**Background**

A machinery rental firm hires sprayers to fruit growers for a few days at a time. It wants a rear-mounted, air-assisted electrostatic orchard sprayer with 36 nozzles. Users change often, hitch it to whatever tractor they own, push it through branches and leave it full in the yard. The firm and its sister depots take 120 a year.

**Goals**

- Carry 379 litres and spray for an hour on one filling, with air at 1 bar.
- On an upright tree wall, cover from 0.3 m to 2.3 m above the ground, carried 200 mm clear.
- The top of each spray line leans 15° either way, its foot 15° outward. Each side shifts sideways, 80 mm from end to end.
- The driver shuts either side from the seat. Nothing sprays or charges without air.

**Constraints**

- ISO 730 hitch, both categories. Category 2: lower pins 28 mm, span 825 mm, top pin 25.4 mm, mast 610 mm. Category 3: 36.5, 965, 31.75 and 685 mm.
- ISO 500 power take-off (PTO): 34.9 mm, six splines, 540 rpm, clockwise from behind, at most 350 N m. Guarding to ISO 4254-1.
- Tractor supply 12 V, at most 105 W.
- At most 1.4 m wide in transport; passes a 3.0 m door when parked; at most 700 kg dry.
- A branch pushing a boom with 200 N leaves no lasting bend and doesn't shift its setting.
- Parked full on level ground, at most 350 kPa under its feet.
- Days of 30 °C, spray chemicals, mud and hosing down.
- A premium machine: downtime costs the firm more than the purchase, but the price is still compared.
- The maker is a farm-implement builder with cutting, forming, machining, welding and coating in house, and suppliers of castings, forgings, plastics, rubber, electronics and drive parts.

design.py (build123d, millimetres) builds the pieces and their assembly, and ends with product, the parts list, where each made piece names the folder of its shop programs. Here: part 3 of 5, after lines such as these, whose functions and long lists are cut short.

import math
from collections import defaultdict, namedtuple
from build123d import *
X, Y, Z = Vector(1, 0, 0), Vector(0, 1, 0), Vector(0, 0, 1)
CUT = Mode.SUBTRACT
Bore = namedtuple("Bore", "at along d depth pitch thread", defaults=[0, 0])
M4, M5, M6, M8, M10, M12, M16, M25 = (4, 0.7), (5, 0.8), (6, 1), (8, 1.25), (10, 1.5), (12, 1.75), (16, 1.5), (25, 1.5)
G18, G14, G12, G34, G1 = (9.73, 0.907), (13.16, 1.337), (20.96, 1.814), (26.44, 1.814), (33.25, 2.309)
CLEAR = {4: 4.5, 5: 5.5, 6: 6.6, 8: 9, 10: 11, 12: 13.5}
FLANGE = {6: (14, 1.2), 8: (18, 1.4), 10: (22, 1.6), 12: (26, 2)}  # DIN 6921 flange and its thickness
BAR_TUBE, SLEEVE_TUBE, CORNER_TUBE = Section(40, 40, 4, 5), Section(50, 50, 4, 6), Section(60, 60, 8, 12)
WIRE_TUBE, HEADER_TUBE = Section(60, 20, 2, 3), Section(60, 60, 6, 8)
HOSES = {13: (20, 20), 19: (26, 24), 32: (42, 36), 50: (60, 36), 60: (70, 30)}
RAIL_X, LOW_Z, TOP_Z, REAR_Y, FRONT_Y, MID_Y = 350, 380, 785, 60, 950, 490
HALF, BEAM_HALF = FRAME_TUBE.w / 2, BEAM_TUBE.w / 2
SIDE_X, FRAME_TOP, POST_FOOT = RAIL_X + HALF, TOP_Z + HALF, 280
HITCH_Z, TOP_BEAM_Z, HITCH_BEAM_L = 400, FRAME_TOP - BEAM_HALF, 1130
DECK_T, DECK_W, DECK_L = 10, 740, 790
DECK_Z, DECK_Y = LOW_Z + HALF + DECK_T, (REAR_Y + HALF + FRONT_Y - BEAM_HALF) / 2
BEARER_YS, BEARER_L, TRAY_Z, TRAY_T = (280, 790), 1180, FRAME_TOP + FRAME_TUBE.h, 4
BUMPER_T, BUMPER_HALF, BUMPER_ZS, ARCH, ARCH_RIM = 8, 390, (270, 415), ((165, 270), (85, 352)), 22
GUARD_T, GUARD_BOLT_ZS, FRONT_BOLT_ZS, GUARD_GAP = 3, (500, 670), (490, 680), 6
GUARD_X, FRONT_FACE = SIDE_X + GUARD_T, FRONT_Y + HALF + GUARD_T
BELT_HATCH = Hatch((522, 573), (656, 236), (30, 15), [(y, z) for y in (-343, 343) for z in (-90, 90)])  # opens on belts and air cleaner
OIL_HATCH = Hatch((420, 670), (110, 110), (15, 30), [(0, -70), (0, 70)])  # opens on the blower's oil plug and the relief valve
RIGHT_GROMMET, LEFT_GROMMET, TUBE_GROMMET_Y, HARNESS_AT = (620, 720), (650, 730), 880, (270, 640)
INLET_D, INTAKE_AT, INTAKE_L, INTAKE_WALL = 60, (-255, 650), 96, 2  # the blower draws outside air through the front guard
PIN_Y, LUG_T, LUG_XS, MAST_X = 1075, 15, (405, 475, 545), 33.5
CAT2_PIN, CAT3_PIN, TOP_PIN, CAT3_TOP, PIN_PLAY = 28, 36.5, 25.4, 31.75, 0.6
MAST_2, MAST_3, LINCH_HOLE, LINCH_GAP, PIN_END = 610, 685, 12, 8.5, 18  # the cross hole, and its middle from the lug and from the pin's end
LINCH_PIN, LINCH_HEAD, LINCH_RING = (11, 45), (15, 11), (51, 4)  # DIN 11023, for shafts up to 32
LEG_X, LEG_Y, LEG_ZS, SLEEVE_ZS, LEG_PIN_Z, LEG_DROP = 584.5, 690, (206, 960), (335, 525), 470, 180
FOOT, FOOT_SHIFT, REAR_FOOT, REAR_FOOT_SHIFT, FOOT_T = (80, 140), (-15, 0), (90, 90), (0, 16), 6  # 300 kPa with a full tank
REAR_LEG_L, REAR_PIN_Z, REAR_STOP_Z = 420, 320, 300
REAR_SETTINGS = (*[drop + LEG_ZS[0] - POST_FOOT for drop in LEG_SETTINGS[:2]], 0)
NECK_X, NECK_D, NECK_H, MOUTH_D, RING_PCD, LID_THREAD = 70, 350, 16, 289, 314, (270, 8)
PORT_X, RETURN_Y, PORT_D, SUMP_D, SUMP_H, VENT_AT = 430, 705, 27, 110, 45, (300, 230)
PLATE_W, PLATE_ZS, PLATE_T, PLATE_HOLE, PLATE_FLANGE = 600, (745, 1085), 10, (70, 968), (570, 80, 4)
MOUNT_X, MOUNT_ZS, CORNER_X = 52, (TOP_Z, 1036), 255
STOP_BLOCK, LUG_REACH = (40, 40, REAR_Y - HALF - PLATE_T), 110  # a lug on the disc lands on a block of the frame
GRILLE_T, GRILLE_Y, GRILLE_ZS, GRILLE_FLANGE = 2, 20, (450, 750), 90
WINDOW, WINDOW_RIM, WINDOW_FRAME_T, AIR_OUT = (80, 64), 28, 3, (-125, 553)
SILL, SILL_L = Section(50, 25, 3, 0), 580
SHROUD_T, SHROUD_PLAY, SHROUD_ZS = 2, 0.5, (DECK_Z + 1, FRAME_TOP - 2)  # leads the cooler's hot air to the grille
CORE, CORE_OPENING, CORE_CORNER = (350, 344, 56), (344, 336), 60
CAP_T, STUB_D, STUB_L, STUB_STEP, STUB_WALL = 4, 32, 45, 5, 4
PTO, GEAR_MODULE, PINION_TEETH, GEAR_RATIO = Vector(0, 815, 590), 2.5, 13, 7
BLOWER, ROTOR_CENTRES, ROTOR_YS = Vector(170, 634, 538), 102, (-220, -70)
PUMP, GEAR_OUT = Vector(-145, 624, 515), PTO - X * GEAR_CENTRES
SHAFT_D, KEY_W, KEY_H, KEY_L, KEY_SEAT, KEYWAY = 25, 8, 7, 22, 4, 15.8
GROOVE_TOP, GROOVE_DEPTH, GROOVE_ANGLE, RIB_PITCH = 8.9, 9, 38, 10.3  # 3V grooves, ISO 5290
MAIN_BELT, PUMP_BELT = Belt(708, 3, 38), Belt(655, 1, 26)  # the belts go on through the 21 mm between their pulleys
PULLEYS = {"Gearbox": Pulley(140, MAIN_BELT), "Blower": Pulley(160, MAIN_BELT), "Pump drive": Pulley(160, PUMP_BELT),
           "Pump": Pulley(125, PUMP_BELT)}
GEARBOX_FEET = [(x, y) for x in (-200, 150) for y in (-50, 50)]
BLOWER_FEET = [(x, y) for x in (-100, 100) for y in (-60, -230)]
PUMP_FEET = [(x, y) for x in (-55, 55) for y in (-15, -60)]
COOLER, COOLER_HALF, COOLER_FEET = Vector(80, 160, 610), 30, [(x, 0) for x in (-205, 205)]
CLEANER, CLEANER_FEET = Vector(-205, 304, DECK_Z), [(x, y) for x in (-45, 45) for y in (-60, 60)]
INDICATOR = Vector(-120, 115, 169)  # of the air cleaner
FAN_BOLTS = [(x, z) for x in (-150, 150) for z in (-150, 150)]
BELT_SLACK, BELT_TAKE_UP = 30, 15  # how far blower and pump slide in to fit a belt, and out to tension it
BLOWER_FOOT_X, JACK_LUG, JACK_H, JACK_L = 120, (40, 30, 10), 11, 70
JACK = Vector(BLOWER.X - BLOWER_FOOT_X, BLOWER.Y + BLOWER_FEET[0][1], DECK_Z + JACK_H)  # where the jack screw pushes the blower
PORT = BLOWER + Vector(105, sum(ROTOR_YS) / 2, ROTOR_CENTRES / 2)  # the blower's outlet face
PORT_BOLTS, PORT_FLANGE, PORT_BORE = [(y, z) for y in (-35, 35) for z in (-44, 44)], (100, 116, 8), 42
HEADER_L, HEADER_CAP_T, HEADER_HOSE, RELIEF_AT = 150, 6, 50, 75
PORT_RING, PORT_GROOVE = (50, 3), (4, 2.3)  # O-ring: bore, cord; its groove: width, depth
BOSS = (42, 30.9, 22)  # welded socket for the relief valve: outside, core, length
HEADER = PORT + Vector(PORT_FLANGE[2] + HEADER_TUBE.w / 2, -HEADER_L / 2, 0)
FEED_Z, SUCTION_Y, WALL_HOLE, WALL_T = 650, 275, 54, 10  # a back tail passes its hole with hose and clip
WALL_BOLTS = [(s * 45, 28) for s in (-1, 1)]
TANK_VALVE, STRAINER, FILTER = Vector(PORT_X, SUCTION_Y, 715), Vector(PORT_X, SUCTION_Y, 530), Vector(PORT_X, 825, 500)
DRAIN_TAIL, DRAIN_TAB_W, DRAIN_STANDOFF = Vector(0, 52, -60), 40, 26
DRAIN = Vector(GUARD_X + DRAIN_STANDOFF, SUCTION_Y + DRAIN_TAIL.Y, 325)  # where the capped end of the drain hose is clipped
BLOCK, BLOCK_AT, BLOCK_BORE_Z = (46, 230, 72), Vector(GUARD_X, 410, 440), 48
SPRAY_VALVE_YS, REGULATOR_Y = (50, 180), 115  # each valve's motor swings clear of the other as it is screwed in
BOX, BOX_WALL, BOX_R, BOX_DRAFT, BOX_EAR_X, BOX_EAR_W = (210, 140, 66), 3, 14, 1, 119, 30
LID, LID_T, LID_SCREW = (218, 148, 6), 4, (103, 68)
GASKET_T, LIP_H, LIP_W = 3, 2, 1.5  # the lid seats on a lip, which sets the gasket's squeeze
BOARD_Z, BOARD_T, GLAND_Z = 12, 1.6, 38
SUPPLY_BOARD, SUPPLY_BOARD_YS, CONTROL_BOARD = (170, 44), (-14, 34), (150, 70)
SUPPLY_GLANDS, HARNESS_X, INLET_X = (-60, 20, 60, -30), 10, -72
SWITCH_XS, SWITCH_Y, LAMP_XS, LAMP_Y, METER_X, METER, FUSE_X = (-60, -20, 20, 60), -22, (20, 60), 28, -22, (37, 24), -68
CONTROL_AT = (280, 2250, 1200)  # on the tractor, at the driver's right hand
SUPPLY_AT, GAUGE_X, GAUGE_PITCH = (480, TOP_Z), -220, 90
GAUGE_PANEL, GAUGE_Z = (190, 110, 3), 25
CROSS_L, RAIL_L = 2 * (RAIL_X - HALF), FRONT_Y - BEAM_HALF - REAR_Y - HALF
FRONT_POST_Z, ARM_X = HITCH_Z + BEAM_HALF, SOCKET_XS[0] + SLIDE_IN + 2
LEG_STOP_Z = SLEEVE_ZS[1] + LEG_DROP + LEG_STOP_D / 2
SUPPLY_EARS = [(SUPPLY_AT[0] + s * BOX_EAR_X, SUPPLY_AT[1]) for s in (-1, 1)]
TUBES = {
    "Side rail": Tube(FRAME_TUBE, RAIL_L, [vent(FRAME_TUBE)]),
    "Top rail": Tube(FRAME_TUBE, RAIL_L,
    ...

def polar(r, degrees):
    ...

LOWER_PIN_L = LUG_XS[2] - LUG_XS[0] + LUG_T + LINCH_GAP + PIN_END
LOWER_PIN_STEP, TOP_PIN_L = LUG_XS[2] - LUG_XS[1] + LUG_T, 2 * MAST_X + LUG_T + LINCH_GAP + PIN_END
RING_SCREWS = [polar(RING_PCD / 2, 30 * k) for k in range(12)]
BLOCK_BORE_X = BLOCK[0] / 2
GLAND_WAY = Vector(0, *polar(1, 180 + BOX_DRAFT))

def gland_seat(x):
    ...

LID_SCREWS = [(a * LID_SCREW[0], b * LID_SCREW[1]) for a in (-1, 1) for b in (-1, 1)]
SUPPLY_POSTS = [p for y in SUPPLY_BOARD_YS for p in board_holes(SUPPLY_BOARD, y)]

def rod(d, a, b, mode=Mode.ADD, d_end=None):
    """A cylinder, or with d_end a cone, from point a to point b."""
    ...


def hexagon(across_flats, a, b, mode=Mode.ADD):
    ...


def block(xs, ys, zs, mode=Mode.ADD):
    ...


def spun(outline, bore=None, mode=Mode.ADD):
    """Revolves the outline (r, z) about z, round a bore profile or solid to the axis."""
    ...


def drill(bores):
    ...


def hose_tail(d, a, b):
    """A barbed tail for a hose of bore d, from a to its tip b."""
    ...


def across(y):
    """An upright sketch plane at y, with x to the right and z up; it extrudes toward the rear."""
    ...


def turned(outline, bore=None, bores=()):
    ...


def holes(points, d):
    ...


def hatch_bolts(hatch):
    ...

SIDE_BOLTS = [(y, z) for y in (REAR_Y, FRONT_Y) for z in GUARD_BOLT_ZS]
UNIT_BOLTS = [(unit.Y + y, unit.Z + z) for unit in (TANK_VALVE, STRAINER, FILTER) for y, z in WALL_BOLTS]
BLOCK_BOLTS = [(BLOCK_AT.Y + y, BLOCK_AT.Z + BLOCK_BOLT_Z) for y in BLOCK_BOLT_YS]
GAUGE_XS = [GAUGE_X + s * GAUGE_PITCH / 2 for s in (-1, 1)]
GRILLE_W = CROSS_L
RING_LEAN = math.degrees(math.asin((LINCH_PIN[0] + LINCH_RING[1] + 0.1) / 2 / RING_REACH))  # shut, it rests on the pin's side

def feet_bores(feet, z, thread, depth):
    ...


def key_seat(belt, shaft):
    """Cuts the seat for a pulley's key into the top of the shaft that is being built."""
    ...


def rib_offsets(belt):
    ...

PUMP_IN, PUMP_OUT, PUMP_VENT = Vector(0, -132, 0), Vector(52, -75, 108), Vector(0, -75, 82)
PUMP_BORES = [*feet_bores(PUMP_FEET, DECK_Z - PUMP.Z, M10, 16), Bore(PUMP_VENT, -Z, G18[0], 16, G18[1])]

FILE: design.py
def make_pump_casing():
    floor = DECK_Z - PUMP.Z
    with BuildPart() as casing:
        rod(64, (0, 0, 0), (0, -55, 0))
        rod(150, (0, -55, 0), (0, -95, 0))
        rod(34, (0, -95, 0), (0, -102, 0))
        hose_tail(19, (0, -95, 0), PUMP_IN)
        rod(30, PUMP_OUT - Z * 98, PUMP_OUT - Z * 32)
        hose_tail(19, PUMP_OUT - Z * 32, PUMP_OUT)
        rod(20, PUMP_VENT - Z * 12, PUMP_VENT)
        block((-72, 72), (-72, -3), (floor, floor + 15))
        block((-20, 20), (-50, -5), (floor + 15, -20))
        rod(134, (0, -62, 0), (0, -88, 0), CUT)
        rod(15, (0, -80, 0), PUMP_IN, CUT)
        rod(14, PUMP_OUT - Z * 90, PUMP_OUT, CUT)
        rod(SHAFT_D + 0.1, (0, 0, 0), (0, -62, 0), CUT)
        drill(PUMP_BORES)
    return casing.part


def make_pump_impeller():
    with BuildPart() as impeller:
        rod(SHAFT_D, (0, PUMP_BELT.y + PUMP_BELT.pulley_w / 2 - PUMP.Y, 0), (0, -72, 0))
        rod(116, (0, -62.2, 0), (0, -66, 0))
        with BuildSketch(across(-66)), PolarLocations(38, 6):
            Rectangle(38, 4, rotation=-30)
        extrude(amount=18)
        key_seat(PUMP_BELT, PUMP)
    return impeller.part


def make_belt(driver, driven, centres):
    """3VX ribs round a pulley at the origin and one on the x axis; several ribs share a tie band."""
    r1, r2 = driver.d / 2, driven.d / 2
    lean, slope = math.degrees(math.acos((r1 - r2) / centres)), math.tan(math.radians(GROOVE_ANGLE / 2))
    rib = [(0.8, -GROOVE_TOP / 2 - 0.8 * slope), (-7, -GROOVE_TOP / 2 + 7 * slope)]
    rib += [(r, -z) for r, z in rib[::-1]]
    section = [(-r1 - r, z + offset) for offset in rib_offsets(driver.belt) for r, z in rib]
    section += [(-r1 - 2, section[-1][1]), (-r1 - 2, section[0][1])] if driver.belt.ribs > 1 else []
    a, b, c, d = (Vector(polar(r, s * lean)) + X * x for r, x, s in ((r1, 0, 1), (r2, centres, 1), (r2, centres, -1), (r1, 0, -1)))
    with BuildPart() as belt:
        with BuildLine() as path:
            TangentArc((-r1, 0), a, tangent=Y)
            Line(a, b)
            ThreePointArc(b, (centres + r2, 0), c)
            Line(c, d)
            TangentArc((-r1, 0), d, tangent=-Y)
        with BuildSketch(Plane.XZ):
            Polygon(*section, align=None)
        sweep(path=path.wire())
    return belt.part


# ---------------------------------------------------------------- bought: air

CLEANER_BORES, CLEANER_SPIGOT = feet_bores(CLEANER_FEET, 0, M10, 13), Vector(135, 135, PORT.Z - DECK_Z)
CLEANER_WAY = Vector(0, *polar(1, 45))
CLEANER_INLET = Vector(INTAKE_AT[0] - CLEANER.X, 0, CLEANER_SPIGOT.Z) + CLEANER_WAY * 135


def make_air_cleaner():
    """A cyclone can that lies along x. Its cover and paper element come out to the left, through the hatch."""
    axis, bend = Z * CLEANER_SPIGOT.Z, CLEANER_SPIGOT - Y * CLEANER_SPIGOT.Y
    along = lambda d, start, end, mode=Mode.ADD: rod(d, axis + X * start, axis + X * end, mode)
    with BuildPart() as cleaner:
        with BuildSketch():
            RectangleRounded(120, 150, 12)
        extrude(amount=12)
        for x in (-24, 18):
            block((x, x + 6), (-50, 50), (12, axis.Z - 60))
        along(180, -140, 100)
        along(190, -165, -135)
        rod(24, axis - X * 150, axis - X * 150 - Z * 125)  # dust valve
        rod(24, INDICATOR - Y * 40, INDICATOR + Y * 15)
        rod(INLET_D, CLEANER_INLET - CLEANER_WAY * 60, CLEANER_INLET)
        along(66, 100, bend.X + 33)
        rod(INLET_D, bend, CLEANER_SPIGOT)
        along(174, -162, 97, CUT)
        along(140, -150, 97)
        along(96, -140, 97, CUT)
        along(INLET_D - 6, 90, bend.X + 30, CUT)
        rod(INLET_D - 6, bend, CLEANER_SPIGOT, CUT)
        rod(INLET_D - 4, CLEANER_INLET - CLEANER_WAY * 60, CLEANER_INLET, CUT)
        drill(CLEANER_BORES)
    return cleaner.part


CAP_EARS, CAP_SLIT = (-9, 7), 2
CAP_SCREW = Bore((INLET_D / 2 + 11, -CAP_SLIT / 2, 10), -Y, M4[0], -CAP_EARS[0] - CAP_SLIT / 2, M4[1])


def make_intake_cap():
    """A screw draws its slit neck onto the stub. The air enters under the hood's rim, between six vanes."""
    r, (outside, neck) = INLET_D / 2, HOSES[INLET_D]
    with BuildPart() as cap:
        spun([(outside / 2, 0), (outside / 2, neck + 25)], [(r, 0), (r, neck), (r - INTAKE_WALL, neck), (r + 2, neck + 25)])
        spun([(62, neck + 5), (62, neck + 40), (48, neck + 56), (0, neck + 60)],
             [(59, neck + 5), (59, neck + 39), (46, neck + 53), (0, neck + 57)])
        with Locations(Z * (neck + 15)), PolarLocations(47, 6):
            Box(27, 2, 20)
        block((r + 2, r + 17), CAP_EARS, (0, 20))
        block((0, outside), (-CAP_SLIT / 2, CAP_SLIT / 2), (0, 22), CUT)
        block((0, outside), (-outside, outside), (22, 22 + CAP_SLIT), CUT)
        drill([CAP_SCREW, Bore(CAP_SCREW.at, Y, CLEAR[4], 2 * CAP_EARS[1])])
    return cap.part


ELBOW_START, ELBOW_END = CLEANER + CLEANER_SPIGOT - Y * 30, Vector(BLOWER.X - 115, PORT.Y, PORT.Z)


def make_inlet_elbow():
    run = ELBOW_END - ELBOW_START
    with BuildPart() as elbow:
        with BuildLine() as path:
            FilletPolyline((0, 0), (0, run.Y), (run.X, run.Y), radius=46)
        with BuildSketch(Plane.XZ):
            Circle(INLET_D / 2 + 5)
            Circle(INLET_D / 2, mode=CUT)
        sweep(path=path.wire())
    return elbow.part


FAN_DEPTH = 55

COOLER_IN, COOLER_OUT = Vector(208, 70, PORT.Z - COOLER.Z), Vector(AIR_OUT[0] - COOLER.X, -68, AIR_OUT[1] - COOLER.Z)
SWITCH_PORT, GAUGE_PORT = Vector(-244, 0, 90), Vector(-244, 0, 140)  # on the cool side
COOLER_BORES = [*feet_bores(COOLER_FEET, DECK_Z - COOLER.Z, M10, 14),
                *[Bore(port, X, G18[0], 12, G18[1]) for port in (SWITCH_PORT, GAUGE_PORT)],
                *[Bore((x, s * COOLER_HALF, z), Y * -s, M6[0], 12, M6[1]) for x, z in FAN_BOLTS for s in (-1, 1)]]


def make_air_cooler():
    floor, tubes = DECK_Z - COOLER.Z, range(-165, 166, 30)
    with BuildPart() as cooler:
        with BuildSketch(across(0)):
            Rectangle(*CORE[:2])
            with GridLocations(38, 30, 9, len(tubes) - 1):
                Rectangle(36, 16, mode=CUT)
        extrude(amount=CORE[2] / 2, both=True)
        for s in (-1, 1):  # bottom and top plates, on which fan and shroud seat
            block((-CORE[0] / 2, CORE[0] / 2), (-COOLER_HALF, COOLER_HALF), sorted((s * CORE[1] / 2, s * (CORE[1] / 2 + 3))))
        for xs in ((-236, -172), (172, 236)):
            block(xs, (-COOLER_HALF, COOLER_HALF), (floor, 182))
            block((xs[0] + 3, xs[1] - 3), (3 - COOLER_HALF, COOLER_HALF - 3), (floor + 17, 179), CUT)
        for port in (SWITCH_PORT, GAUGE_PORT):
            rod(28, port, port + X * 9)
        for x, z in FAN_BOLTS:
            block(sorted((x - math.copysign(10, x), math.copysign(173, x))), (-COOLER_HALF, COOLER_HALF), (z - 10, z + 10))
        for port, hose in ((COOLER_IN, HEADER_HOSE), (COOLER_OUT, STUB_D)):
            root = Vector(port.X, math.copysign(COOLER_HALF - 3, port.Y), port.Z)
            hose_tail(hose, root, port)
            rod(hose - 5, root, port, CUT)
        with BuildSketch(across(0)), Locations(*[(0, z) for z in tubes]):
            Rectangle(352, 10)
        extrude(amount=CORE[2] / 2 - 2, both=True, mode=CUT)
        drill(COOLER_BORES)
    return cooler.part


def make_fan_housing():
    """Shroud, guard and 12 V motor, along z."""
    with BuildPart() as housing:
        with BuildSketch():
            RectangleRounded(350, 350, 30)
            Circle(170, mode=CUT)
            holes(FAN_BOLTS, CLEAR[6])
        extrude(amount=4)
        with BuildSketch():
            Circle(173)
            Circle(168, mode=CUT)
        extrude(amount=46)
        with BuildSketch(Plane.XY.offset(41)):
            for r in (142, 114, 86):
                Circle(r)
                Circle(r - 4, mode=CUT)
            for turn in (0, 60, 120):
                Rectangle(340, 8, rotation=turn)
        extrude(amount=5)
        rod(110, (0, 0, 24), (0, 0, FAN_DEPTH))
        rod(8.1, (0, 0, 24), (0, 0, 50), CUT)
    return housing.part


def make_fan_rotor():
    with BuildPart() as rotor:
        rod(112, (0, 0, 4), (0, 0, 23.8))
        rod(8, (0, 0, 20), (0, 0, 49))
        with Locations((0, 0, 14)), PolarLocations(107, 7), Locations(Rot(20, 0, 0)):
            Box(112, 52, 2.5)
    return rotor.part


def make_relief_valve():
    with BuildPart() as valve:
        rod(G1[0], (0, 0, -20), (0, 0, 0))
        hexagon(41, (0, 0, 0), (0, 0, 14))
        spun([(20, 14), (20, 70), (12, 78), (12, 92)])
        rod(26, (0, 0, -20), (0, 0, 16), CUT)
        rod(14, (0, -25, 34), (0, 25, 34), CUT)
    return valve.part


def make_air_switch():
    with BuildPart() as switch:
        rod(G18[0], (0, 0, -8), (0, 0, 0))
        hexagon(24, (0, 0, 0), (0, 0, 10))
        spun([(15, 10), (15, 34), (6, 46)])
        rod(3, (0, 0, -8), (0, 0, 6), CUT)
    return switch.part


def make_gauge(bar):
    """The pointer stands at the working pressure, given as a share of the scale."""
    with BuildPart() as gauge:
        rod(G14[0], (0, 0, -13), (0, 0, 0))
        hexagon(16, (0, 0, 0), (0, 0, 8))
        rod(62, (0, 0, 8), (0, 0, 35.5))
        rod(56, (0, 0, 32), (0, 0, 35.5), CUT)
        rod(1.6, (0, 0, 32.4), (*polar(24, 225 - 270 * bar), 32.4))
        rod(3, (0, 0, -13), (0, 0, 4), CUT)
    return gauge.part


def make_gauge_union():
    with BuildPart() as union:
        hexagon(19, (0, 0, 0), (0, 0, 15))
        hose_tail(5, (0, 0, 15), (0, 0, 32))
        rod(G14[0], (0, 0, 0), (0, 0, 11), CUT)
        rod(3, (0, 0, 0), (0, 0, 32), CUT)
    return union.part



RING_T, LID_THREAD_L, BASKET_LEDGE = 5, 16, -22
SEAL_T, FOAM_T, SEAL_GAP = 2.5, 3, 2  # the rubber and the foam seals, free and fitted


def make_lid_ring():
    r = LID_THREAD[0] / 2
    outside = [(MOUTH_D / 2 - 0.5, BASKET_LEDGE - 4), (MOUTH_D / 2 - 0.5, 0), (165, 0), (165, RING_T)]
    inside = [(r - 9, BASKET_LEDGE - 4), (r - 9, BASKET_LEDGE), (r, BASKET_LEDGE), (r, RING_T)]
    return turned(outside, inside, [Bore((x, y, RING_T), -Z, 4, RING_T + 1) for x, y in RING_SCREWS])


def flat_seal(outside, inside, t, bores=()):
    return turned([(outside / 2, -t / 2), (outside / 2, t / 2)], [(inside / 2, -t / 2), (inside / 2, t / 2)], bores)


def make_ring_seal():
    return flat_seal(330, MOUTH_D, FOAM_T, [Bore((x, y, FOAM_T / 2), -Z, 3.5, FOAM_T + 1) for x, y in RING_SCREWS])


def make_fill_basket():
    with BuildPart() as basket:
        spun([(95, -210), (125, 0), (134, 0), (134, 3)])
        spun([(93, -208), (123, 3)], mode=CUT)
        with BuildSketch(Plane.XY.offset(-210)), PolarLocations(55, 8):
            Rectangle(56, 14)
        extrude(amount=2, mode=CUT)
    return basket.part


def make_tank_lid():
    r = LID_THREAD[0] / 2
    with BuildPart() as lid:
        spun([(r - 0.2, -LID_THREAD_L), (r - 0.2, 0), (151, 0), (151, 12), (140, 18), (40, 24), (36, 38)])
        spun([(r - 4, -LID_THREAD_L), (r - 4, 14), (34, 20)], mode=CUT)
        for way in (X, -X):
            block(sorted((way.X * 30, way.X * 135)), (-7, 7), (17, 34))
        rod(4, (0, 0, 0), (0, 0, 38), CUT)  # vent
    return lid.part


BULKHEAD_L = 48


def make_bulkhead(jet=False):
    with BuildPart() as fitting:
        rod(G34[0], (0, 0, -BULKHEAD_L), (0, 0, 0))
        rod(52, (0, 0, 0), (0, 0, 6))
        if jet:
            rod(26, (0, 0, 6), (0, 0, 40))
            rod(22, (0, 0, 27), (-55, 0, 27), d_end=13)
            rod(5, (0, 0, 27), (-55, 0, 27), CUT)
        rod(18, (0, 0, -BULKHEAD_L), (0, 0, 34 if jet else 6), CUT)
    return fitting.part


def make_bulkhead_seal():
    return flat_seal(50, PORT_D, SEAL_T)


def make_bulkhead_nut():
    with BuildPart() as nut:
        hexagon(41, (0, 0, 0), (0, 0, 12))
        rod(G34[0], (0, 0, 0), (0, 0, 12), CUT)
    return nut.part


OUTLET_TAIL = Vector(0, -60, -32)


def make_outlet_elbow():
    corner = Z * OUTLET_TAIL.Z
    with BuildPart() as elbow:
        hexagon(36, (0, 0, 0), (0, 0, -19))
        rod(28, (0, 0, -19), corner - Z * 13)
        hose_tail(19, corner, OUTLET_TAIL)
        rod(G34[0], (0, 0, 0), (0, 0, -17), CUT)
        rod(18, (0, 0, 0), corner - Z * 8, CUT)
        rod(15, corner, OUTLET_TAIL, CUT)
    return elbow.part


BALL_TOP, BALL_TAIL = 34, -74


def make_ball_valve_body():
    """Flow along z, stem along x; the lever stops against two lugs."""
    with BuildPart() as body:
        rod(44, (0, 0, -24), (0, 0, 18))
        hexagon(36, (0, 0, 18), (0, 0, BALL_TOP))
        hose_tail(19, (0, 0, -24), (0, 0, BALL_TAIL))
        block((15, 30), (-16, 16), (-16, 16))
        block((30, 36), (-14, -8), (-16, -10))
        block((30, 36), (10, 16), (8, 14))
        Sphere(15.05, mode=CUT)
        rod(10.1, (0, 0, 0), (31, 0, 0), CUT)
        rod(15, (0, 0, BALL_TAIL), (0, 0, BALL_TOP), CUT)
        rod(G34[0], (0, 0, BALL_TOP - 17), (0, 0, BALL_TOP), CUT)
    return body.part


def ball_with_lever(ports):
    with BuildPart() as lever:
        Sphere(15)
        rod(10, (0, 0, 0), (31, 0, 0))
        rod(16, (30.2, 0, 0), (38, 0, 0))
        block((30.2, 38), (-8, 8), (-72, 0))
        for way in ports:
            rod(15, (0, 0, 0), way * 16, CUT)
    return lever.part


def make_ball_valve_lever():
    return ball_with_lever((Z, -Z))


# Tank valve, strainer and filter are bolted to the right guard, through which their back tails pass.
BACK_TAIL, TOP_TAIL, REAR_TAIL, WALL_X = X * -85, Z * 70, Y * -70, GUARD_X - PORT_X
DRAIN_CORNER = Y * DRAIN_TAIL.Y
WALL_UNITS = {"Tank valve body": (TANK_VALVE, (BACK_TAIL, REAR_TAIL)), "Strainer": (STRAINER, (BACK_TAIL, REAR_TAIL)),
              "Pressure filter": (FILTER, (BACK_TAIL, TOP_TAIL, REAR_TAIL))}


def wall_ports(name):
    """The flange and the straight tails of the unit that is being built."""
    with BuildSketch(Plane.YZ.offset(WALL_X)) as flange:
        with Locations((0, 5)):
            RectangleRounded(116, 70, 8)
        holes(WALL_BOLTS, CLEAR[6])
    extrude(flange.sketch, WALL_T)
    rod(28, (0, 0, 0), X * WALL_X)
    for tip in WALL_UNITS[name][1]:
        hose_tail(19, (0, 0, 0), tip)
    for tip in WALL_UNITS[name][1]:
        rod(15, (0, 0, 0), tip, CUT)


def make_tank_valve_body():
    """The tank's hose enters at the back. The lever trails against a lug to spray, points down to shut, and forward to drain."""
    with BuildPart() as body:
        rod(48, (-22, 0, 0), (30, 0, 0))
        rod(25, (0, 0, 0), DRAIN_CORNER + Y * 14)
        hose_tail(19, DRAIN_CORNER, DRAIN_TAIL)
        for ys in ((-16, -10), (10, 16)):
            block((30, 36), ys, (8, 14))
        wall_ports("Tank valve body")
        Sphere(15.05, mode=CUT)
        rod(15, (0, 0, 0), DRAIN_CORNER + Y * 10, CUT)
        rod(14, DRAIN_CORNER, DRAIN_TAIL, CUT)
        rod(10.1, (0, 0, 0), (31, 0, 0), CUT)
    return body.part


def make_tank_valve_lever():
    return ball_with_lever((-X, -Z))


DRAIN_NECK, DRAIN_CLIP_W, DRAIN_SEAT, DRAIN_THREAD_L, DRAIN_TIP = 26, 16, -13, 14, 46


def make_drain_outlet():
    """Ends the drain hose. Its neck, about the origin, lies in the clip between two collars."""
    with BuildPart() as outlet:
        rod(DRAIN_NECK, Z * DRAIN_SEAT, Z * -DRAIN_SEAT)
        for s in (-1, 1):
            rod(34, Z * s * (DRAIN_CLIP_W / 2 + 0.3), Z * s * -DRAIN_SEAT)
        rod(G34[0], Z * DRAIN_SEAT, Z * (DRAIN_SEAT - DRAIN_THREAD_L))
        hose_tail(19, (0, 0, 0), Z * DRAIN_TIP)
        rod(15, Z * (DRAIN_SEAT - DRAIN_THREAD_L), Z * DRAIN_TIP, CUT)
    return outlet.part


def make_drain_cap():
    floor = -DRAIN_THREAD_L - SEAL_GAP
    with BuildPart() as cap:
        with BuildSketch():
            Circle(19)
            with PolarLocations(20, 10):
                Circle(2.5, mode=CUT)
        extrude(amount=floor - 4)
        rod(G34[0], (0, 0, 0), Z * floor, CUT)
    return cap.part


def make_cap_seal():
    return flat_seal(26, 16, SEAL_T)


def make_drain_clip():
    """Open toward +x; its foot lies on the guard."""
    with BuildPart() as clip:
        with BuildSketch():
            Circle(DRAIN_NECK / 2 + 2)
            with Locations((-DRAIN_STANDOFF, 0)):
                Rectangle(DRAIN_STANDOFF, 20, align=(Align.MIN, Align.CENTER))
            Circle(DRAIN_NECK / 2, mode=CUT)
            Rectangle(DRAIN_NECK, DRAIN_NECK - 1.5, align=(Align.MIN, Align.CENTER), mode=CUT)
        extrude(amount=DRAIN_CLIP_W / 2, both=True)
        rod(CLEAR[6], (0, 0, 0), X * -DRAIN_STANDOFF, CUT)
        rod(FLANGE[6][0] + 0.6, (0, 0, 0), X * (GUARD_T - DRAIN_STANDOFF), CUT)
    return clip.part


def line_filter(name):
    with BuildPart() as housing:
        spun([(18, -102), (29, -94), (30, -36), (35, -36), (35, -22), (32, -22), (32, 24)])
        wall_ports(name)
        rod(50, (0, 0, -90), (0, 0, 16), CUT)
    return housing.part


def make_strainer():
    return line_filter("Strainer")


def make_pressure_filter():
    """What passes the screen leaves to the rear for the booms; the rest flushes the screen and leaves at the top for the agitator."""
    return line_filter("Pressure filter")


REGULATOR = BLOCK_AT + Vector(BLOCK_BORE_X, REGULATOR_Y, BLOCK[2])
REGULATOR_IN = Vector(PORT_X - REGULATOR.X, 55, FEED_Z - REGULATOR.Z)


def make_regulator():
    """Holds the booms' pressure by throttling, whatever the agitator takes."""
    z, root = REGULATOR_IN.Z, REGULATOR_IN - Y * REGULATOR_IN.Y
    with BuildPart() as regulator:
        rod(G12[0], (0, 0, -12), (0, 0, 0))
        hexagon(30, (0, 0, 0), (0, 0, 10))
        rod(34, (0, 0, 10), (0, 0, z))
        block((-20, 44), (-20, 20), (z - 24, z + 24))
        rod(26, (44, 0, z), (58, 0, z))
        with BuildSketch(Plane((58, 0, z), z_dir=X)):  # the fluted pressure knob
            Circle(25)
            with PolarLocations(26, 12):
                Circle(3.5, mode=CUT)
        extrude(amount=36)
        hose_tail(19, root, REGULATOR_IN)
        rod(13, (0, 0, -12), (0, 0, z + 8), CUT)
        rod(14, root - Y * 8, REGULATOR_IN, CUT)
        rod(10, (0, 0, z), root, CUT)
    return regulator.part


SPRAY_BALL = 42
SPRAY_OUT, SPRAY_GLAND = Vector(-56, 0, SPRAY_BALL + 30), Vector(58, 0, SPRAY_BALL + 44)


def make_spray_valve_body():
    """Inlet along z, gear motor along x."""
    z = SPRAY_BALL
    with BuildPart() as body:
        rod(G12[0], (0, 0, -12), (0, 0, 0))
        hexagon(28, (0, 0, 0), (0, 0, 10))
        rod(38, (0, 0, 10), (0, 0, z + 42))
        rod(24, (0, 0, z), (30, 0, z))
        with BuildSketch(Plane((28, 0, z + 2), x_dir=Y, z_dir=X)):
            RectangleRounded(62, 60, 10)
        extrude(amount=60)
        rod(14, SPRAY_GLAND - Z * 14, SPRAY_GLAND)
        hose_tail(13, (0, 0, SPRAY_OUT.Z), SPRAY_OUT)
        with Locations((0, 0, z)):
            Sphere(13.05, mode=CUT)
        rod(8.1, (0, 0, z), (90, 0, z), CUT)
        rod(12, (0, 0, -12), (0, 0, z + 36), CUT)
        rod(9, (0, 0, SPRAY_OUT.Z), SPRAY_OUT, CUT)
    return body.part


def make_spray_valve_ball():
    z = SPRAY_BALL
    with BuildPart() as ball:
        with Locations((0, 0, z)):
            Sphere(13)
        rod(8, (0, 0, z), (90, 0, z))
        block((88.2, 94), (-5, 5), (z - 20, z + 20))  # position indicator
        rod(12, (0, 0, z - 14), (0, 0, z + 14), CUT)
    return ball.part


# ---------------------------------------------------------------- bought: electrics

GLAND_L, CABLE_D = 25, 7


def make_gland():
    with BuildPart() as gland:
        hexagon(19, (0, 0, 0), (0, 0, 3.5))
        spun([(8, -10), (8, 5.5), (10.6, 5.5), (10.6, 19), (7.6, GLAND_L)])
        rod(CABLE_D, (0, 0, -10), (0, 0, GLAND_L), CUT)
    return gland.part


def make_power_inlet():
    with BuildPart() as inlet:
        hexagon(20, (0, 0, 0), (0, 0, 4))
        spun([(8, -12), (8, 4), (9.5, 4), (9.5, 16)])
        rod(14, (0, 0, 5), (0, 0, 16), CUT)
        block((-1, 1), (5, 7.5), (5, 15))  # key
        for x in (-3.2, 3.2):
            rod(2.4, (x, 0, -17), (x, 0, 13))
    return inlet.part


SOCKET_TAIL, SOCKET_NOSE, HARNESS_PLUG_L, HARNESS_D = 20, (5, 19), 70, 13


def make_harness_socket():
    with BuildPart() as socket:
        hexagon(30, (0, 0, 0), (0, 0, SOCKET_NOSE[0]))
        spun([(10, -SOCKET_TAIL), (10, -14), (M25[0] / 2, -14), (M25[0] / 2, SOCKET_NOSE[1])])
        rod(20, Z * SOCKET_NOSE[0], Z * SOCKET_NOSE[1], CUT)
        block((-1.5, 1.5), (8, 11), SOCKET_NOSE)  # key
    return socket.part


def make_harness_plug():
    with BuildPart() as plug:
        spun([(16, 0), (16, 20), (13, 20), (13, 50), (10, 54), (10, HARNESS_PLUG_L - 4), (8, HARNESS_PLUG_L)])
        rod(M25[0], (0, 0, 0), Z * (SOCKET_NOSE[1] - SOCKET_NOSE[0] + 1), CUT)
    return plug.part


def make_panel_nut(d, flats, height=2.5):
    with BuildPart() as nut:
        hexagon(flats, (0, 0, 0), (0, 0, height))
        rod(d, (0, 0, 0), (0, 0, height), CUT)
    return nut.part


SWITCH_PIVOT, SWITCH_TILT = 8, 13


def make_switch_body():
    with BuildPart() as switch:
        block((-8.75, 8.75), (-14.5, 14.5), (-20, 0))
        rod(12, (0, 0, 0), (0, 0, 12))
        for y in (-9.5, 0):
            block((-3.15, 3.15), (y - 0.4, y + 0.4), (-28, -20))
        with Locations((0, 0, SWITCH_PIVOT)):
            Sphere(3.55, mode=CUT)
        with BuildSketch(Plane.YZ), Locations((0, SWITCH_PIVOT)):
            for s in (-1, 1):
                Rectangle(4.04, 8, rotation=s * SWITCH_TILT, align=(Align.CENTER, Align.MIN))
        extrude(amount=2.1, both=True, mode=CUT)
    return switch.part


def make_switch_lever():
    with BuildPart() as lever:
        Sphere(3.5)
        spun([(2, 0), (2, 6), (2.4, 15), (1.4, 16.5)])
    return lever.part


def make_lamp():
    return turned([(4, -14), (4, 0), (5.5, 0), (5.5, 2), (2.5, 5)])


def make_fuse_holder():
    return turned([(4, -32), (4, -22), (6, -22), (6, 0), (8, 0), (8, 3), (6.5, 3), (6.5, 13)])


def make_hour_meter():
    """Its two spring wings catch behind the lid."""
    w, h = METER[0] / 2, METER[1] / 2
    with BuildPart() as meter:
        block((-w - 3, w + 3), (-h - 3, h + 3), (0, 3))
        block((-w, w), (-h, h), (-30, 0))
        block((-w + 5, w - 5), (-5, 5), (2, 3), CUT)
        with BuildSketch(Plane.XZ):
            Polygon((-w - 0.6, -LID_T), (-w, -LID_T - 6), (w, -LID_T - 6), (w + 0.6, -LID_T), align=None)
        extrude(amount=4, both=True)
    return meter.part


# ---------------------------------------------------------------- layout: every copy, in the order in which it goes in

PLACES, BODIES = defaultdict(list), defaultdict(list, frame=[])
JOINS, JOINTS, STOPS, COUPLES, DRIVES, CABLES = [], [], [], [], [], []
SIDES = {"right": 1, "left": -1}


def at(point, up=Z, x=None):
    """A place whose z axis points along up."""
    return Location(Plane(point, x_dir=x, z_dir=up)) if x is not None or up != Z else Pos(Vector(point))


def listed(vector):
    return [round(v, 4) for v in vector]


class Rig:
    """Pieces that are put together in one frame. A rig on side -1 is the mirror image of the one on the right."""

    def __init__(self, body="frame", frame=Location(), side=1, steps=None):
        self.body, self.frame, self.side, self.steps = body, frame, side, [] if steps is None else steps

    def sub(self, frame=Location(), side=None, body=None, aside=False):
        return Rig(body or self.body, self.frame * frame, side or self.side, None if aside else self.steps)

    def mirrored(self, v):
        return Vector(self.side * v.X, v.Y, v.Z)

    def point(self, p):
        return self.mirrored((self.frame * Pos(Vector(p))).position)

    def way(self, v):
        return self.point(v) - self.point((0, 0, 0))

    def add(self, name, place=Location(), even="y", body=None):
        """Adds a copy. even names the piece's axis along which it is symmetric, so that it serves on both sides."""
        plane = Plane(self.frame * place)
        x, z = (self.mirrored(v) * (self.side if even == axis else 1) for v, axis in ((plane.x_dir, "x"), (plane.z_dir, "z")))
        PLACES[name].append(Location(Plane(self.mirrored(plane.origin), x_dir=x, z_dir=z)))
        copy = f"{name}-{len(PLACES[name])}"
        BODIES[body or self.body].append(copy)
        return copy

    def put(self, copies, way=None, travel=0, path=(), **more):
        step = {"put": [copies] if isinstance(copies, str) else list(copies), **more}
        if way is not None:
            step.update({"from": listed(self.way(way)), "travel": travel})
        if path:
            step["path"] = [listed(self.way(move)) for move in path]
        self.steps.append(step)
        return copies

    def fit(self, name, place, way=None, travel=0, even="y", **joins):
        """Adds one copy as a step of its own, with its joins: weld=[copies], press=[copies]."""
        copy = self.put(self.add(name, place, even), way, travel)
        join(copy, **joins)
        return copy

    def screws(self, name, points, up, travel, body=None):
        return self.put([self.add(name, at(p, up), body=body) for p in points], up, travel)

    def take(self, name, group, way=None, travel=0, path=()):
        self.steps.append({"group": name, "steps": group.steps})
        self.put("@" + name, way, travel, path)

    def joint(self, name, kind, on, point, axis, span=None, **more):
        """The body that moves has the joint's name."""
        axis = self.way(axis) * (1 if kind == "slide" else self.side)
        JOINTS.append({"name": name, "type": kind, "on": on, "moves": name, "at": listed(self.point(point)), "axis": listed(axis),
                       **({"range": list(span)} if span else {}), **more})

    def via(self, point, way=None, body=None):
        """A point on the way of a hose or cable."""
        return body or self.body, self.point(point), None if way is None else self.way(way).normalized()


def join(copy, **joins):
    JOINS.extend([copy, other, kind] for kind, others in joins.items() for other in others)


def stops(joint, *ends):
    STOPS.extend({"joint": joint, "at": value, "between": [a, b]} for value, a, b in ends)


def cable(d, finish, *points):
    """Where a point gives no direction, the cable runs on smoothly between its neighbours."""
    smooth = lambda k: ((points[k + 1][1] - points[k][1]).normalized() + (points[k][1] - points[k - 1][1]).normalized()).normalized()
    CABLES.append({"d": d, "finish": finish,
                   "through": [[body, listed(p), listed(smooth(k) if way is None else way)] for k, (body, p, way) in enumerate(points)]})


def lay_frame(rig):
    """One MIG-welded, powder-coated piece."""
    frame = rig.sub(aside=True)
    halves = [frame.sub(side=side) for side in SIDES.values()]
    rail = lambda z: at((RAIL_X, REAR_Y + HALF, z), Y, -X)
    beam = frame.fit("Hitch beam", at((-HITCH_BEAM_L / 2, FRONT_Y, HITCH_Z), X, Y))
    low = [half.fit("Side rail", rail(LOW_Z), -Y, 60, "x", weld=[beam]) for half in halves]
    frame.fit("Cross tube", at((-CROSS_L / 2, MID_Y, LOW_Z), X, Y), Z, 90, weld=low)
    deck = frame.fit("Deck", Pos(0, DECK_Y, DECK_Z - DECK_T / 2), Z, 80, weld=low)
    frame.fit("Jack lug", at(JACK - X * (BELT_SLACK + JACK_LUG[2] / 2), X, Y), Z, 80, weld=[deck])
    posts = [half.fit("Front post", Pos(RAIL_X, FRONT_Y, FRONT_POST_Z), Z, 60, "x", weld=[beam]) for half in halves]
    top_beam = frame.fit("Top beam", at((-SIDE_X, FRONT_Y, TOP_BEAM_Z), X, -Z), Z, 60, weld=posts)
    top = [half.fit("Top rail", rail(TOP_Z), Z, 100, "x", weld=[top_beam]) for half in halves]
    posts = [half.fit("Rear post", Pos(RAIL_X, REAR_Y, POST_FOOT), -Y, 60, "x", weld=rails) for half, *rails in zip(halves, low, top)]
    rear = frame.fit("Cross tube", at((-CROSS_L / 2, REAR_Y, LOW_Z), X, Y), -Y, 90, weld=posts)
    frame.fit("Hose guide", Pos(0, REAR_Y, LOW_Z - HALF), -Z, 30, weld=[rear])
    cross = frame.fit("Top cross tube", at((-CROSS_L / 2, REAR_Y, TOP_Z), X, -Z), -Y, 90, weld=posts)
    bumper = frame.fit("Bumper", at((0, REAR_Y - HALF - BUMPER_T / 2, LOW_Z), -Y, X), -Y, 60, weld=posts)
    frame.fit("Arch rim", at((0, REAR_Y - HALF - 1.5 * BUMPER_T, LOW_Z), -Y, X), -Y, 60, weld=[bumper])
    bearers = [frame.fit("Tank bearer", at((-BEARER_L / 2, y, FRAME_TOP + HALF), X, Y), Z, 60, weld=top) for y in BEARER_YS]
    for half, side_rail, top_rail in zip(halves, low, top):
        half.fit("Tray rail", at((RAIL_X, BEARER_YS[0] + HALF, FRAME_TOP + HALF), Y, -X), Z, 80, weld=[top_rail, *bearers])
        boom_post = half.fit("Boom post", Pos(MOUNT_X, REAR_Y, FRAME_TOP), Z, 300, "x", weld=[cross])
        for z, tube in zip(MOUNT_ZS, (cross, boom_post)):
            half.fit("Mount sleeve", at((MOUNT_X, PLATE_T, z), Y, X), -Y, 100, weld=[tube])
        half.fit("Stop block", at((CORNER_X, PLATE_T + STOP_BLOCK[2] / 2, TOP_Z), -Y, X), -Y, 60, weld=[cross])
        outrigger = half.fit("Outrigger", at((SIDE_X, LEG_Y, LOW_Z), X, Y), X, 260, "x", weld=[side_rail])
        half.fit("Leg sleeve", Pos(LEG_X, LEG_Y, SLEEVE_ZS[0]), X, 80, "x", weld=[outrigger])
        for name, x in zip(("Inner lug", "Outer lug", "Outer lug"), LUG_XS):
            half.fit(name, at((x, FRONT_Y, HITCH_Z), X, Y), Y, 260, "z", weld=[beam])
        half.fit("Mast cheek", at((MAST_X, FRONT_Y, TOP_BEAM_Z), X, Y), Y, 260, "z", weld=[top_beam])
    rig.take("welded frame", frame)
    for number, side in enumerate(SIDES.values(), 1):
        half = rig.sub(side=side)
        half.fit("Beam plug", at((HITCH_BEAM_L / 2, FRONT_Y, HITCH_Z), X, Y), X, 70, press=[beam])
        half.fit("Beam plug", at((SIDE_X, FRONT_Y, TOP_BEAM_Z), X, Y), X, 260, press=[top_beam])
        half.fit("Corner plug", Pos(RAIL_X, REAR_Y, FRAME_TOP), Z, 320, press=[posts[number - 1]])
        half.fit("Post plug", Pos(MOUNT_X, REAR_Y, FRAME_TOP + TUBES["Boom post"].length), Z, 80, press=[f"Boom post-{number}"])
        for k, y in enumerate(BEARER_YS, 1):
            half.fit("Tube plug", at((BEARER_L / 2, y, FRAME_TOP + HALF), X, Y), X, 60, press=[f"Tank bearer-{k}"])


def hitch_pin(rig, kind, name, head, length, d, hole):
    """The pin is free to turn in its lugs. Its linch pin goes through the hole that points along hole, where the pin is d thick."""
    rig = rig.sub(body=name)
    rig.fit(f"{kind} hitch pin", at(head, -X, hole), X, length + 60)
    rig.joint(name, "hinge", "frame", Vector(head) - X * LUG_T / 2, X)
    linch, eye = rig.sub(at(Vector(head) - X * (length - PIN_END) + hole * d / 2, hole, hole.cross(X))), Z * LINCH_HEAD[1] / 2
    pair = [linch.add("Linch pin", even="x"), linch.add("Linch ring", Pos(eye) * Rot(RING_LEAN, 0, 0), "x", f"{name} ring")]
    linch.put(pair, Z, 60)
    linch.joint(f"{name} ring", "hinge", name, eye, X, (0, 170), holds_by=pair)


def hose_end(rig, bore, tip, way, tail, beside=Z):
    """The end of a hose and its clip, on a tail that points along way. The cuff is one with its hose"""
    length = HOSES[bore][1]
    cuff = rig.fit(f"Hose cuff {bore}", at(Vector(tip) - way * length, way, beside), way, length + 9, press=[tail])
    clip = "Elbow clip" if bore == INLET_D else f"Hose clip {bore}"
    rig.fit(clip, at(Vector(tip) - way * 0.62 * length, way, beside), way, length + 4, clamp=[cuff])


def lay_rear_leg(half, name, post):
    place, seat, drop = Pos(RAIL_X, REAR_Y, 0), (HALF, 0, REAR_PIN_Z), -REAR_SETTINGS[0]
    leg = half.sub(place, body=name, aside=True)
    tube = leg.fit("Rear leg", at((0, 0, POST_FOOT), Z, Y))
    foot = leg.fit("Rear foot", Pos(0, 0, POST_FOOT - FOOT_T / 2), -Z, 30, "x", weld=[tube])
    half.take(name, leg, -Z, REAR_LEG_L + 30)
    leg = half.sub(place, body=name)
    stop, = leg.screws("Flange bolt M8x16", [(0, HALF, REAR_STOP_Z)], Y, 40, "frame")
    pin = leg.put(leg.add("Rear leg pin", at(seat, X, Y), body=f"{name} pin"), X, 90)
    leg.joint(f"{name} pin", "slide", "frame", seat, X, (0, 85), comes_out=True)
    leg.joint(name, "slide", "frame", (0, 0, REAR_PIN_Z), -Z, (0, drop), after={f"{name} pin": 85}, holds_by=[pin, tube])
    stops(name, (0, foot, post), (drop, stop, tube))


def lay_hitch_and_legs(rig):
    for kind, height, d in (("Top", MAST_2, TOP_PIN), ("Large top", MAST_3, CAT3_TOP)):
        hitch_pin(rig, kind, f"{kind} pin".lower(), (MAST_X + LUG_T / 2, PIN_Y, HITCH_Z + height), TOP_PIN_L, d, Y)
    for number, (word, side) in enumerate(SIDES.items(), 1):
        half, name, sleeve = rig.sub(side=side), f"{word} leg", f"Leg sleeve-{number}"
        hitch_pin(half, "Lower", f"{word} pin", (LUG_XS[2] + LUG_T / 2, PIN_Y, HITCH_Z), LOWER_PIN_L, CAT2_PIN, Z)
        leg = half.sub(Pos(LEG_X, LEG_Y, 0), body=name, aside=True)
        tube = leg.fit("Parking leg", Pos(0, 0, LEG_ZS[0]), even="x")
        foot = leg.fit("Leg foot", Pos(0, 0, LEG_ZS[0] - FOOT_T / 2), -Z, 30, weld=[tube])
        half.take(name, leg, -Z, 720)
        leg = half.sub(Pos(LEG_X, LEG_Y, 0), body=name)
        leg.fit("Leg cap", Pos(0, 0, LEG_ZS[1]), Z, 200, press=[tube])
        stop = leg.fit("Spring pin", at((0, 0, LEG_STOP_Z), Y, Z), Y, 70, press=[tube])
        seat = (0, -SLEEVE_TUBE.h / 2, LEG_PIN_Z)
        pin = leg.put(leg.add("Front leg pin", at(seat, -Y, X), body=f"{name} pin"), -Y, 80)
        span = (-LEG_DROP, SLEEVE_ZS[0] - LEG_ZS[0])
        leg.joint(f"{name} pin", "slide", "frame", seat, -Y, (0, 75), comes_out=True)
        leg.joint(name, "slide", "frame", (0, 0, LEG_PIN_Z), Z, span, after={f"{name} pin": 75}, holds_by=[pin, tube])
        stops(name, (span[0], stop, sleeve), (span[1], foot, sleeve))
        lay_rear_leg(half, f"{word} rear leg", f"Rear post-{number}")


def keyed_pulley(rig, name, shaft, axis, way, body):
    wheel, centre = rig.sub(body=body), Vector(axis.X, PULLEYS[name].belt.y, axis.Z)
    wheel.fit("Key", at(centre + Z * (SHAFT_D / 2 - KEY_SEAT), Z, Y), Z, 160)
    return wheel.fit(f"{name} pulley", at(centre, way, Z), way, 120, clamp=[shaft])


def bolt_down(rig, centre, feet, name):
    rig.screws(name, [(centre.X + x, centre.Y + y, DECK_Z - DECK_T) for x, y in feet], -Z, 220)

def lay_drive_train(rig):
    unit = rig.sub(aside=True)
    _, wheel, pinion = unit.put([unit.add("Gearbox case", Pos(PTO)), unit.add("Gearbox input", Pos(PTO), body="PTO"),
                                 unit.add("Gearbox output", Pos(GEAR_OUT), body="gearbox output")])
    first = keyed_pulley(unit, "Gearbox", pinion, GEAR_OUT, -Y, "gearbox output")
    rig.take("gearbox", unit, path=[Z * 35, -Y * 360, -Z * 35, X * 950])
    bolt_down(rig, PTO, GEARBOX_FEET, "Flange bolt M12x30")

    unit = rig.sub(aside=True)
    idle = BLOWER + Z * ROTOR_CENTRES
    _, driver, idler = unit.put([unit.add("Blower casing", Pos(BLOWER)), unit.add("Blower drive rotor", Pos(BLOWER), body="blower rotor"),
                                 unit.add("Blower idle rotor", Pos(idle), body="blower idler")])
    third, second = (keyed_pulley(unit, name, driver, BLOWER, Y, "blower rotor") for name in ("Pump drive", "Blower"))
    header = unit.sub(aside=True)
    tube = header.fit("Air header", at(HEADER, Y, -Z))
    header.fit("Header flange", at(PORT + X * PORT_FLANGE[2] / 2, X, Y), -X, 30, weld=[tube])
    header.fit("Header end", at(HEADER + Y * (HEADER_L + HEADER_CAP_T / 2), Y, X), Y, 30, weld=[tube])
    outlet = header.fit("Header outlet", at(HEADER - Y * HEADER_CAP_T / 2, Y, X), -Y, 30, weld=[tube])
    stub = header.fit("Header stub", at(HEADER - Y * HEADER_CAP_T, -Y, X), -Y, 30, weld=[outlet])
    header.fit("Relief boss", Pos(HEADER + Vector(0, RELIEF_AT, HEADER_TUBE.h / 2)), Z, 40, weld=[tube])
    header.fit("Port O-ring", at(PORT + X * PORT_GROOVE[1] / 2, X, Y), -X, 20)
    unit.take("air header", header, X, 80)
    hose_end(unit, HEADER_HOSE, HEADER - Y * (HEADER_CAP_T + STUB_L), -Y, stub)
    unit.screws("Flange bolt M8x20", [PORT + Vector(PORT_FLANGE[2], y, z) for y, z in PORT_BOLTS], X, 90)
    unit.fit("Relief valve", Pos(HEADER + Vector(0, RELIEF_AT, HEADER_TUBE.h / 2 + BOSS[2])), Z, 140)
    rig.take("blower", unit, path=[-Y * 90, X * 650])
    bolt_down(rig, BLOWER, BLOWER_FEET, "Flange bolt M12x30")
    jack = rig.sub(aside=True)
    jack.screws(f"Hex bolt M10x{JACK_L}", [JACK - X * JACK_L], -X, 0)
    jack.fit("Jam nut M10", at(JACK - X * (BELT_SLACK + JACK_LUG[2]), -X), X, 60)
    rig.take("jack screw", jack, -X, 480)

    unit = rig.sub(aside=True)
    casing, impeller = unit.put([unit.add("Pump casing", Pos(PUMP)), unit.add("Pump impeller", Pos(PUMP), body="pump impeller")])
    hose_end(unit, 19, PUMP + PUMP_IN, -Y, casing, -X)
    hose_end(unit, 19, PUMP + PUMP_OUT, Z, casing, X)
    unit.fit("Vent barb", Pos(PUMP + PUMP_VENT), Z, 60)
    fourth = keyed_pulley(unit, "Pump", impeller, PUMP, Y, "pump impeller")
    rig.take("pump", unit, path=[-Y * 40, -X * 650])
    bolt_down(rig, PUMP, PUMP_FEET, "Flange bolt M10x25")

    for name, y, start, end in (("Pump belt", PUMP_BELT.y, BLOWER, PUMP), ("Blower belt", MAIN_BELT.y, GEAR_OUT, BLOWER)):
        rig.put(rig.add(name, at((start.X, y, start.Z), Y, Vector(end.X - start.X, 0, end.Z - start.Z))), in_place="wound")
    for name, point in (("PTO", PTO), ("gearbox output", GEAR_OUT), ("blower rotor", BLOWER), ("blower idler", idle),
                        ("pump impeller", PUMP)):
        rig.joint(name, "hinge", "frame", point - Y * 30, Y)
    COUPLES.extend([
        {"follows": "gearbox output", "drive": "PTO", "ratio": -GEAR_RATIO, "between": [pinion, wheel], "unit": True},
        {"follows": "blower rotor", "drive": "gearbox output", "between": [second, first], "belt": "Blower belt-1"},
        {"follows": "blower idler", "drive": "blower rotor", "ratio": -1, "between": [idler, driver]},
        {"follows": "pump impeller", "drive": "blower rotor", "between": [fourth, third], "belt": "Pump belt-1"},
    ])


def belt_centres(a, b):
    return math.hypot(a.X - b.X, a.Z - b.Z)


def lay_air_cleaner(rig):
    unit = rig.sub(aside=True)
    hose = unit.sub(aside=True)
    hose_end(unit, INLET_D, CLEANER + CLEANER_INLET, CLEANER_WAY, unit.fit("Air cleaner", Pos(CLEANER)), -X)
    elbow = hose.fit("Inlet elbow", Pos(ELBOW_START))
    for point, way in ((ELBOW_START + Y * 16, -Y), (ELBOW_END - X * 14, X)):
        hose.fit("Elbow clip", at(point, way, Z), way, 40, clamp=[elbow])
    unit.take("inlet elbow", hose, Y, 60)
    rig.take("air cleaner", unit, -X, 750)
    bolt_down(rig, CLEANER, CLEANER_FEET, "Flange bolt M10x20")


def lay_cooler(rig):
    """The fan draws through the louvres and blows through core, shroud and grille."""
    unit, face, back = rig.sub(aside=True), COOLER + Y * COOLER_HALF, COOLER - Y * COOLER_HALF
    cooler = unit.fit("Air cooler", Pos(COOLER))
    unit.fit("Cooler shroud", Pos(0, back.Y, 0), -Y, 60)
    unit.screws("Flange bolt M6x12", [back + Vector(x, -SHROUD_T, z) for x, z in FAN_BOLTS], -Y, 70)
    hose_end(unit, HEADER_HOSE, COOLER + COOLER_IN, Y, cooler)
    hose_end(unit, STUB_D, COOLER + COOLER_OUT, -Y, cooler)
    for name, port in (("Air switch", SWITCH_PORT), ("Gauge barb", GAUGE_PORT)):
        unit.fit(name, at(COOLER + port, -X, Y), -X, 40)
    motor = unit.put([unit.add("Fan housing", at(face, Y, X)), unit.add("Fan rotor", at(face, Y, X), body="fan")], Y, 90)
    unit.screws("Flange bolt M6x12", [face + Vector(x, 4, z) for x, z in FAN_BOLTS], Y, 70)
    rig.take("cooler", unit, Z, 720)
    bolt_down(rig, COOLER, COOLER_FEET, "Flange bolt M10x20")
    rig.joint("fan", "hinge", "frame", face + Y * 35, Y)
    DRIVES.append({"joint": "fan", "by": motor, "rated": 0.26, "peak": 0.8, "speed": 14400})


def lay_box(rig, name, boards, posts, fittings):
    """Builds a box aside, floor down."""
    box = rig.sub(aside=True)
    box.fit(f"{name} box", Location())
    box.put([box.add(f"{name} board", Pos(0, y, BOARD_Z)) for y in boards], Z, 80)
    box.screws("Board screw", [(x, y, BOARD_Z + BOARD_T) for x, y in posts], Z, 80)
    box.fit("Box gasket", Pos(0, 0, BOX[2] + LIP_H / 2), Z, 20)
    lid = box.sub(Pos(0, 0, BOX[2] + LIP_H), aside=True)
    lid.fit(f"{name} lid", Pos(0, 0, LID_T / 2))
    fittings(box, lid)
    box.take(f"{name} lid".lower(), lid, Z, 60)
    box.screws("Lid screw", [(x, y, BOX[2] + LIP_H + LID_T) for x, y in LID_SCREWS], Z, 50)
    rig.take(f"{name} box".lower(), box, Z, 260)


def harness_socket(rig, seat, way, wall):
    rig.fit("Harness socket", at(seat, way, X), way, 40)
    rig.screws("Socket nut", [seat - way * wall], -way, 20)


def supply_fittings(box, lid):
    box.screws("Cable gland", [gland_seat(x) for x in SUPPLY_GLANDS], GLAND_WAY, 30)
    box.screws("Gland nut", [gland_seat(x) - GLAND_WAY * BOX_WALL for x in SUPPLY_GLANDS], -GLAND_WAY, 20)


SWITCHES = ("master switch", "left switch", "right switch", "charge switch")


def control_fittings(box, lid):
    box.fit("Power inlet", at(gland_seat(INLET_X), GLAND_WAY, X), GLAND_WAY, 40)
    box.screws("Gland nut", [gland_seat(INLET_X) - GLAND_WAY * BOX_WALL], -GLAND_WAY, 20)
    harness_socket(box, gland_seat(HARNESS_X), GLAND_WAY, BOX_WALL)
    for name, x in zip(SWITCHES, SWITCH_XS):
        pivot = (x, SWITCH_Y, SWITCH_PIVOT)
        lid.put([lid.add("Switch body", Pos(x, SWITCH_Y, 0)), lid.add("Switch lever", Pos(pivot) * Rot(-SWITCH_TILT, 0, 0), body=name)],
                -Z, 70)
        lid.joint(name, "hinge", "frame", pivot, X, (0, 2 * SWITCH_TILT))
    lid.screws("Panel nut", [(x, SWITCH_Y, LID_T) for x in SWITCH_XS], Z, 50)
    lid.screws("Fuse holder", [(FUSE_X, LAMP_Y, LID_T)], Z, 70)
    lid.screws("Panel nut", [(FUSE_X, LAMP_Y, 0)], -Z, 50)
    lid.screws("Charge lamp", [(x, LAMP_Y, LID_T) for x in LAMP_XS], Z, 50)
    lid.screws("Lamp nut", [(x, LAMP_Y, 0) for x in LAMP_XS], -Z, 50)
    lid.fit("Hour meter", Pos(METER_X, LAMP_Y, LID_T), Z, 70, snap=["Control lid-1"])


CONTROL_PLACE, HARNESS_SEAT = at(CONTROL_AT, Z, -Y), Vector(HARNESS_AT[0], FRONT_FACE, HARNESS_AT[1])
INTAKE = Vector(INTAKE_AT[0], FRONT_FACE - GUARD_T / 2, INTAKE_AT[1])
SUPPLY_PLACE = at((-GUARD_X, *SUPPLY_AT), -X, -Y)
GAUGE_SEATS = [Vector(x, FRONT_Y + BEAM_HALF, TOP_BEAM_Z + GAUGE_PANEL[1] - GAUGE_Z) for x in GAUGE_XS]
SPRAY_PLACES = {word: at(BLOCK_AT + Vector(BLOCK[0], y, BLOCK_BORE_Z), X, Z) for word, y in zip(SIDES, SPRAY_VALVE_YS)}


def lay_grille(rig):
    panel = rig.sub(aside=True)
    grille = panel.fit("Grille", Pos(0, GRILLE_Y, 0))
    panel.fit("Grille sill", at((0, GRILLE_Y - SILL.h, GRILLE_ZS[0] + SILL.w / 2), X, -Z), -Y, 40, weld=[grille])
    panel.fit("Window frame", at((AIR_OUT[0], GRILLE_Y - WINDOW_FRAME_T / 2, AIR_OUT[1]), -Y, X), -Y, 40, weld=[grille])
    rig.take("grille", panel, -Y, GRILLE_FLANGE + 30)
    for side in SIDES.values():
        half = rig.sub(side=side)
        half.put([half.add("Flange bolt M6x10", at((GRILLE_W / 2 - GRILLE_T, REAR_Y, z), -X)) for z in GUARD_BOLT_ZS],
                 path=[-X * 60, Y * 50, Z * 650])


def lay_wall_units(rig):
    """They go on from outside once the guard stands, and come off the same way."""
    for name, (centre, tails) in WALL_UNITS.items():
        unit = rig.sub(Pos(centre), aside=True)
        if name == "Tank valve body":
            body, lever = unit.put([unit.add(name), unit.add("Tank valve lever", Rot(-90, 0, 0), body="tank valve")])
            unit.joint("tank valve", "hinge", "frame", X * 20, X, (0, 180), holds_by=[body, lever])
            stops("tank valve", (0, lever, body), (180, lever, body))
            hose_end(unit, 19, DRAIN_TAIL, -Z, body, -X)
        else:
            body = unit.fit(name, Location())
        for tip in tails:
            hose_end(unit, 19, tip, tip.normalized(), body, -Z if tip == BACK_TAIL else -X)
        rig.take(name.lower(), unit, X, 260)
    rig.screws("Flange bolt M6x25", [(GUARD_X + WALL_T, y, z) for y, z in UNIT_BOLTS], X, 120)

    # The drain has two closures: the tank valve, and a screw cap at the end of its hose.
    clip = rig.fit("Drain clip", Pos(DRAIN), X, 60)
    rig.screws("Flange bolt M6x12", [DRAIN + X * (GUARD_T - DRAIN_STANDOFF)], X, 60)
    end = rig.sub(Pos(DRAIN), aside=True)
    outlet = end.fit("Drain outlet", Location())
    hose_end(end, 19, Z * DRAIN_TIP, Z, outlet, X)
    cap = end.sub(Pos(Z * DRAIN_SEAT), body="drain cap", aside=True)
    cap.fit("Drain cap", Location())
    cap.fit("Cap seal", Pos(0, 0, -DRAIN_THREAD_L - SEAL_GAP / 2), Z, 30)
    end.take("drain cap", cap, -Z, 30)
    cap.joint("drain cap", "screw", "frame", (0, 0, 0), -Z, (0, 2880), pitch=G34[1], comes_out=True)
    rig.take("drain outlet", end, X, 60)
    join(outlet, snap=[clip])


def lay_valve_block(panel):
    valves = panel.sub(aside=True)
    valves.fit("Valve block", Pos(BLOCK_AT))
    hose_end(valves, 19, REGULATOR + REGULATOR_IN, Y, valves.fit("Regulator", Pos(REGULATOR), Z, 60), -Z)
    valves.fit("Pipe plug", at(BLOCK_AT + Vector(BLOCK_BORE_X, 0, BLOCK_BORE_Z), -Y, X), -Y, 30)
    valves.fit("Gauge barb", at(BLOCK_AT + Vector(BLOCK_BORE_X, BLOCK[1], BLOCK_BORE_Z), Y, X), Y, 30)
    for word, place in SPRAY_PLACES.items():
        name, valve = f"{word} spray valve", valves.sub(place)
        motor = valve.put([valve.add("Spray valve body"), valve.add("Spray valve ball", body=name)], Z, 120)
        hose_end(valve, 13, SPRAY_OUT, -X, motor[0], -Y)
        valve.joint(name, "hinge", "frame", (50, 0, SPRAY_BALL), X, (0, 90))
        DRIVES.append({"joint": name, "by": motor, "rated": 2, "peak": 4, "speed": 75})
    panel.take("valve block", valves, X, 160)
    panel.screws("Flange bolt M8x60", [(GUARD_X + BLOCK[0], y, z) for y, z in BLOCK_BOLTS], X, 160)


def lay_side_guards(rig):
    for word, cover, hatch, grommet in (("right", "Oil hatch", OIL_HATCH, RIGHT_GROMMET), ("left", "Belt hatch", BELT_HATCH, LEFT_GROMMET)):
        half = rig.sub(side=SIDES[word])
        panel = half.sub(aside=True)
        guard = panel.fit(f"{word.title()} guard", at((GUARD_X - GUARD_T / 2, 0, 0), X, Y), even="z")
        carried = {6: [*UNIT_BOLTS, (DRAIN.Y, DRAIN.Z)], 8: BLOCK_BOLTS} if word == "right" else {}
        for d, points in ((6, hatch_bolts(hatch)), *carried.items()):
            for y, z in points:
                panel.fit(f"Weld nut M{d}", at((SIDE_X, y, z), -X, Y), -X, 20, weld=[guard])
        panel.fit("Grommet", at((GUARD_X - GUARD_T / 2, *grommet), X), X, 20)
        panel.fit(cover, at((GUARD_X + GUARD_T / 2, 0, 0), X, Y), X, 40, "z")
        panel.screws("Flange bolt M6x12", [(GUARD_X + GUARD_T, y, z) for y, z in hatch_bolts(hatch)], X, 40)
        if word == "right":
            lay_valve_block(panel)
        half.take(f"{word} guard", panel, path=[X * 42, -Y * 1000])
        half.screws("Flange bolt M6x10", [(GUARD_X, y, z) for y, z in SIDE_BOLTS + SUPPLY_EARS * (word == "right")], X, 260)
    supply = rig.sub(SUPPLY_PLACE)
    lay_box(supply, "Supply", SUPPLY_BOARD_YS, SUPPLY_POSTS, supply_fittings)
    supply.screws("Flange bolt M6x12", [(s * BOX_EAR_X, 0, BOX_WALL) for s in (-1, 1)], Z, 260)
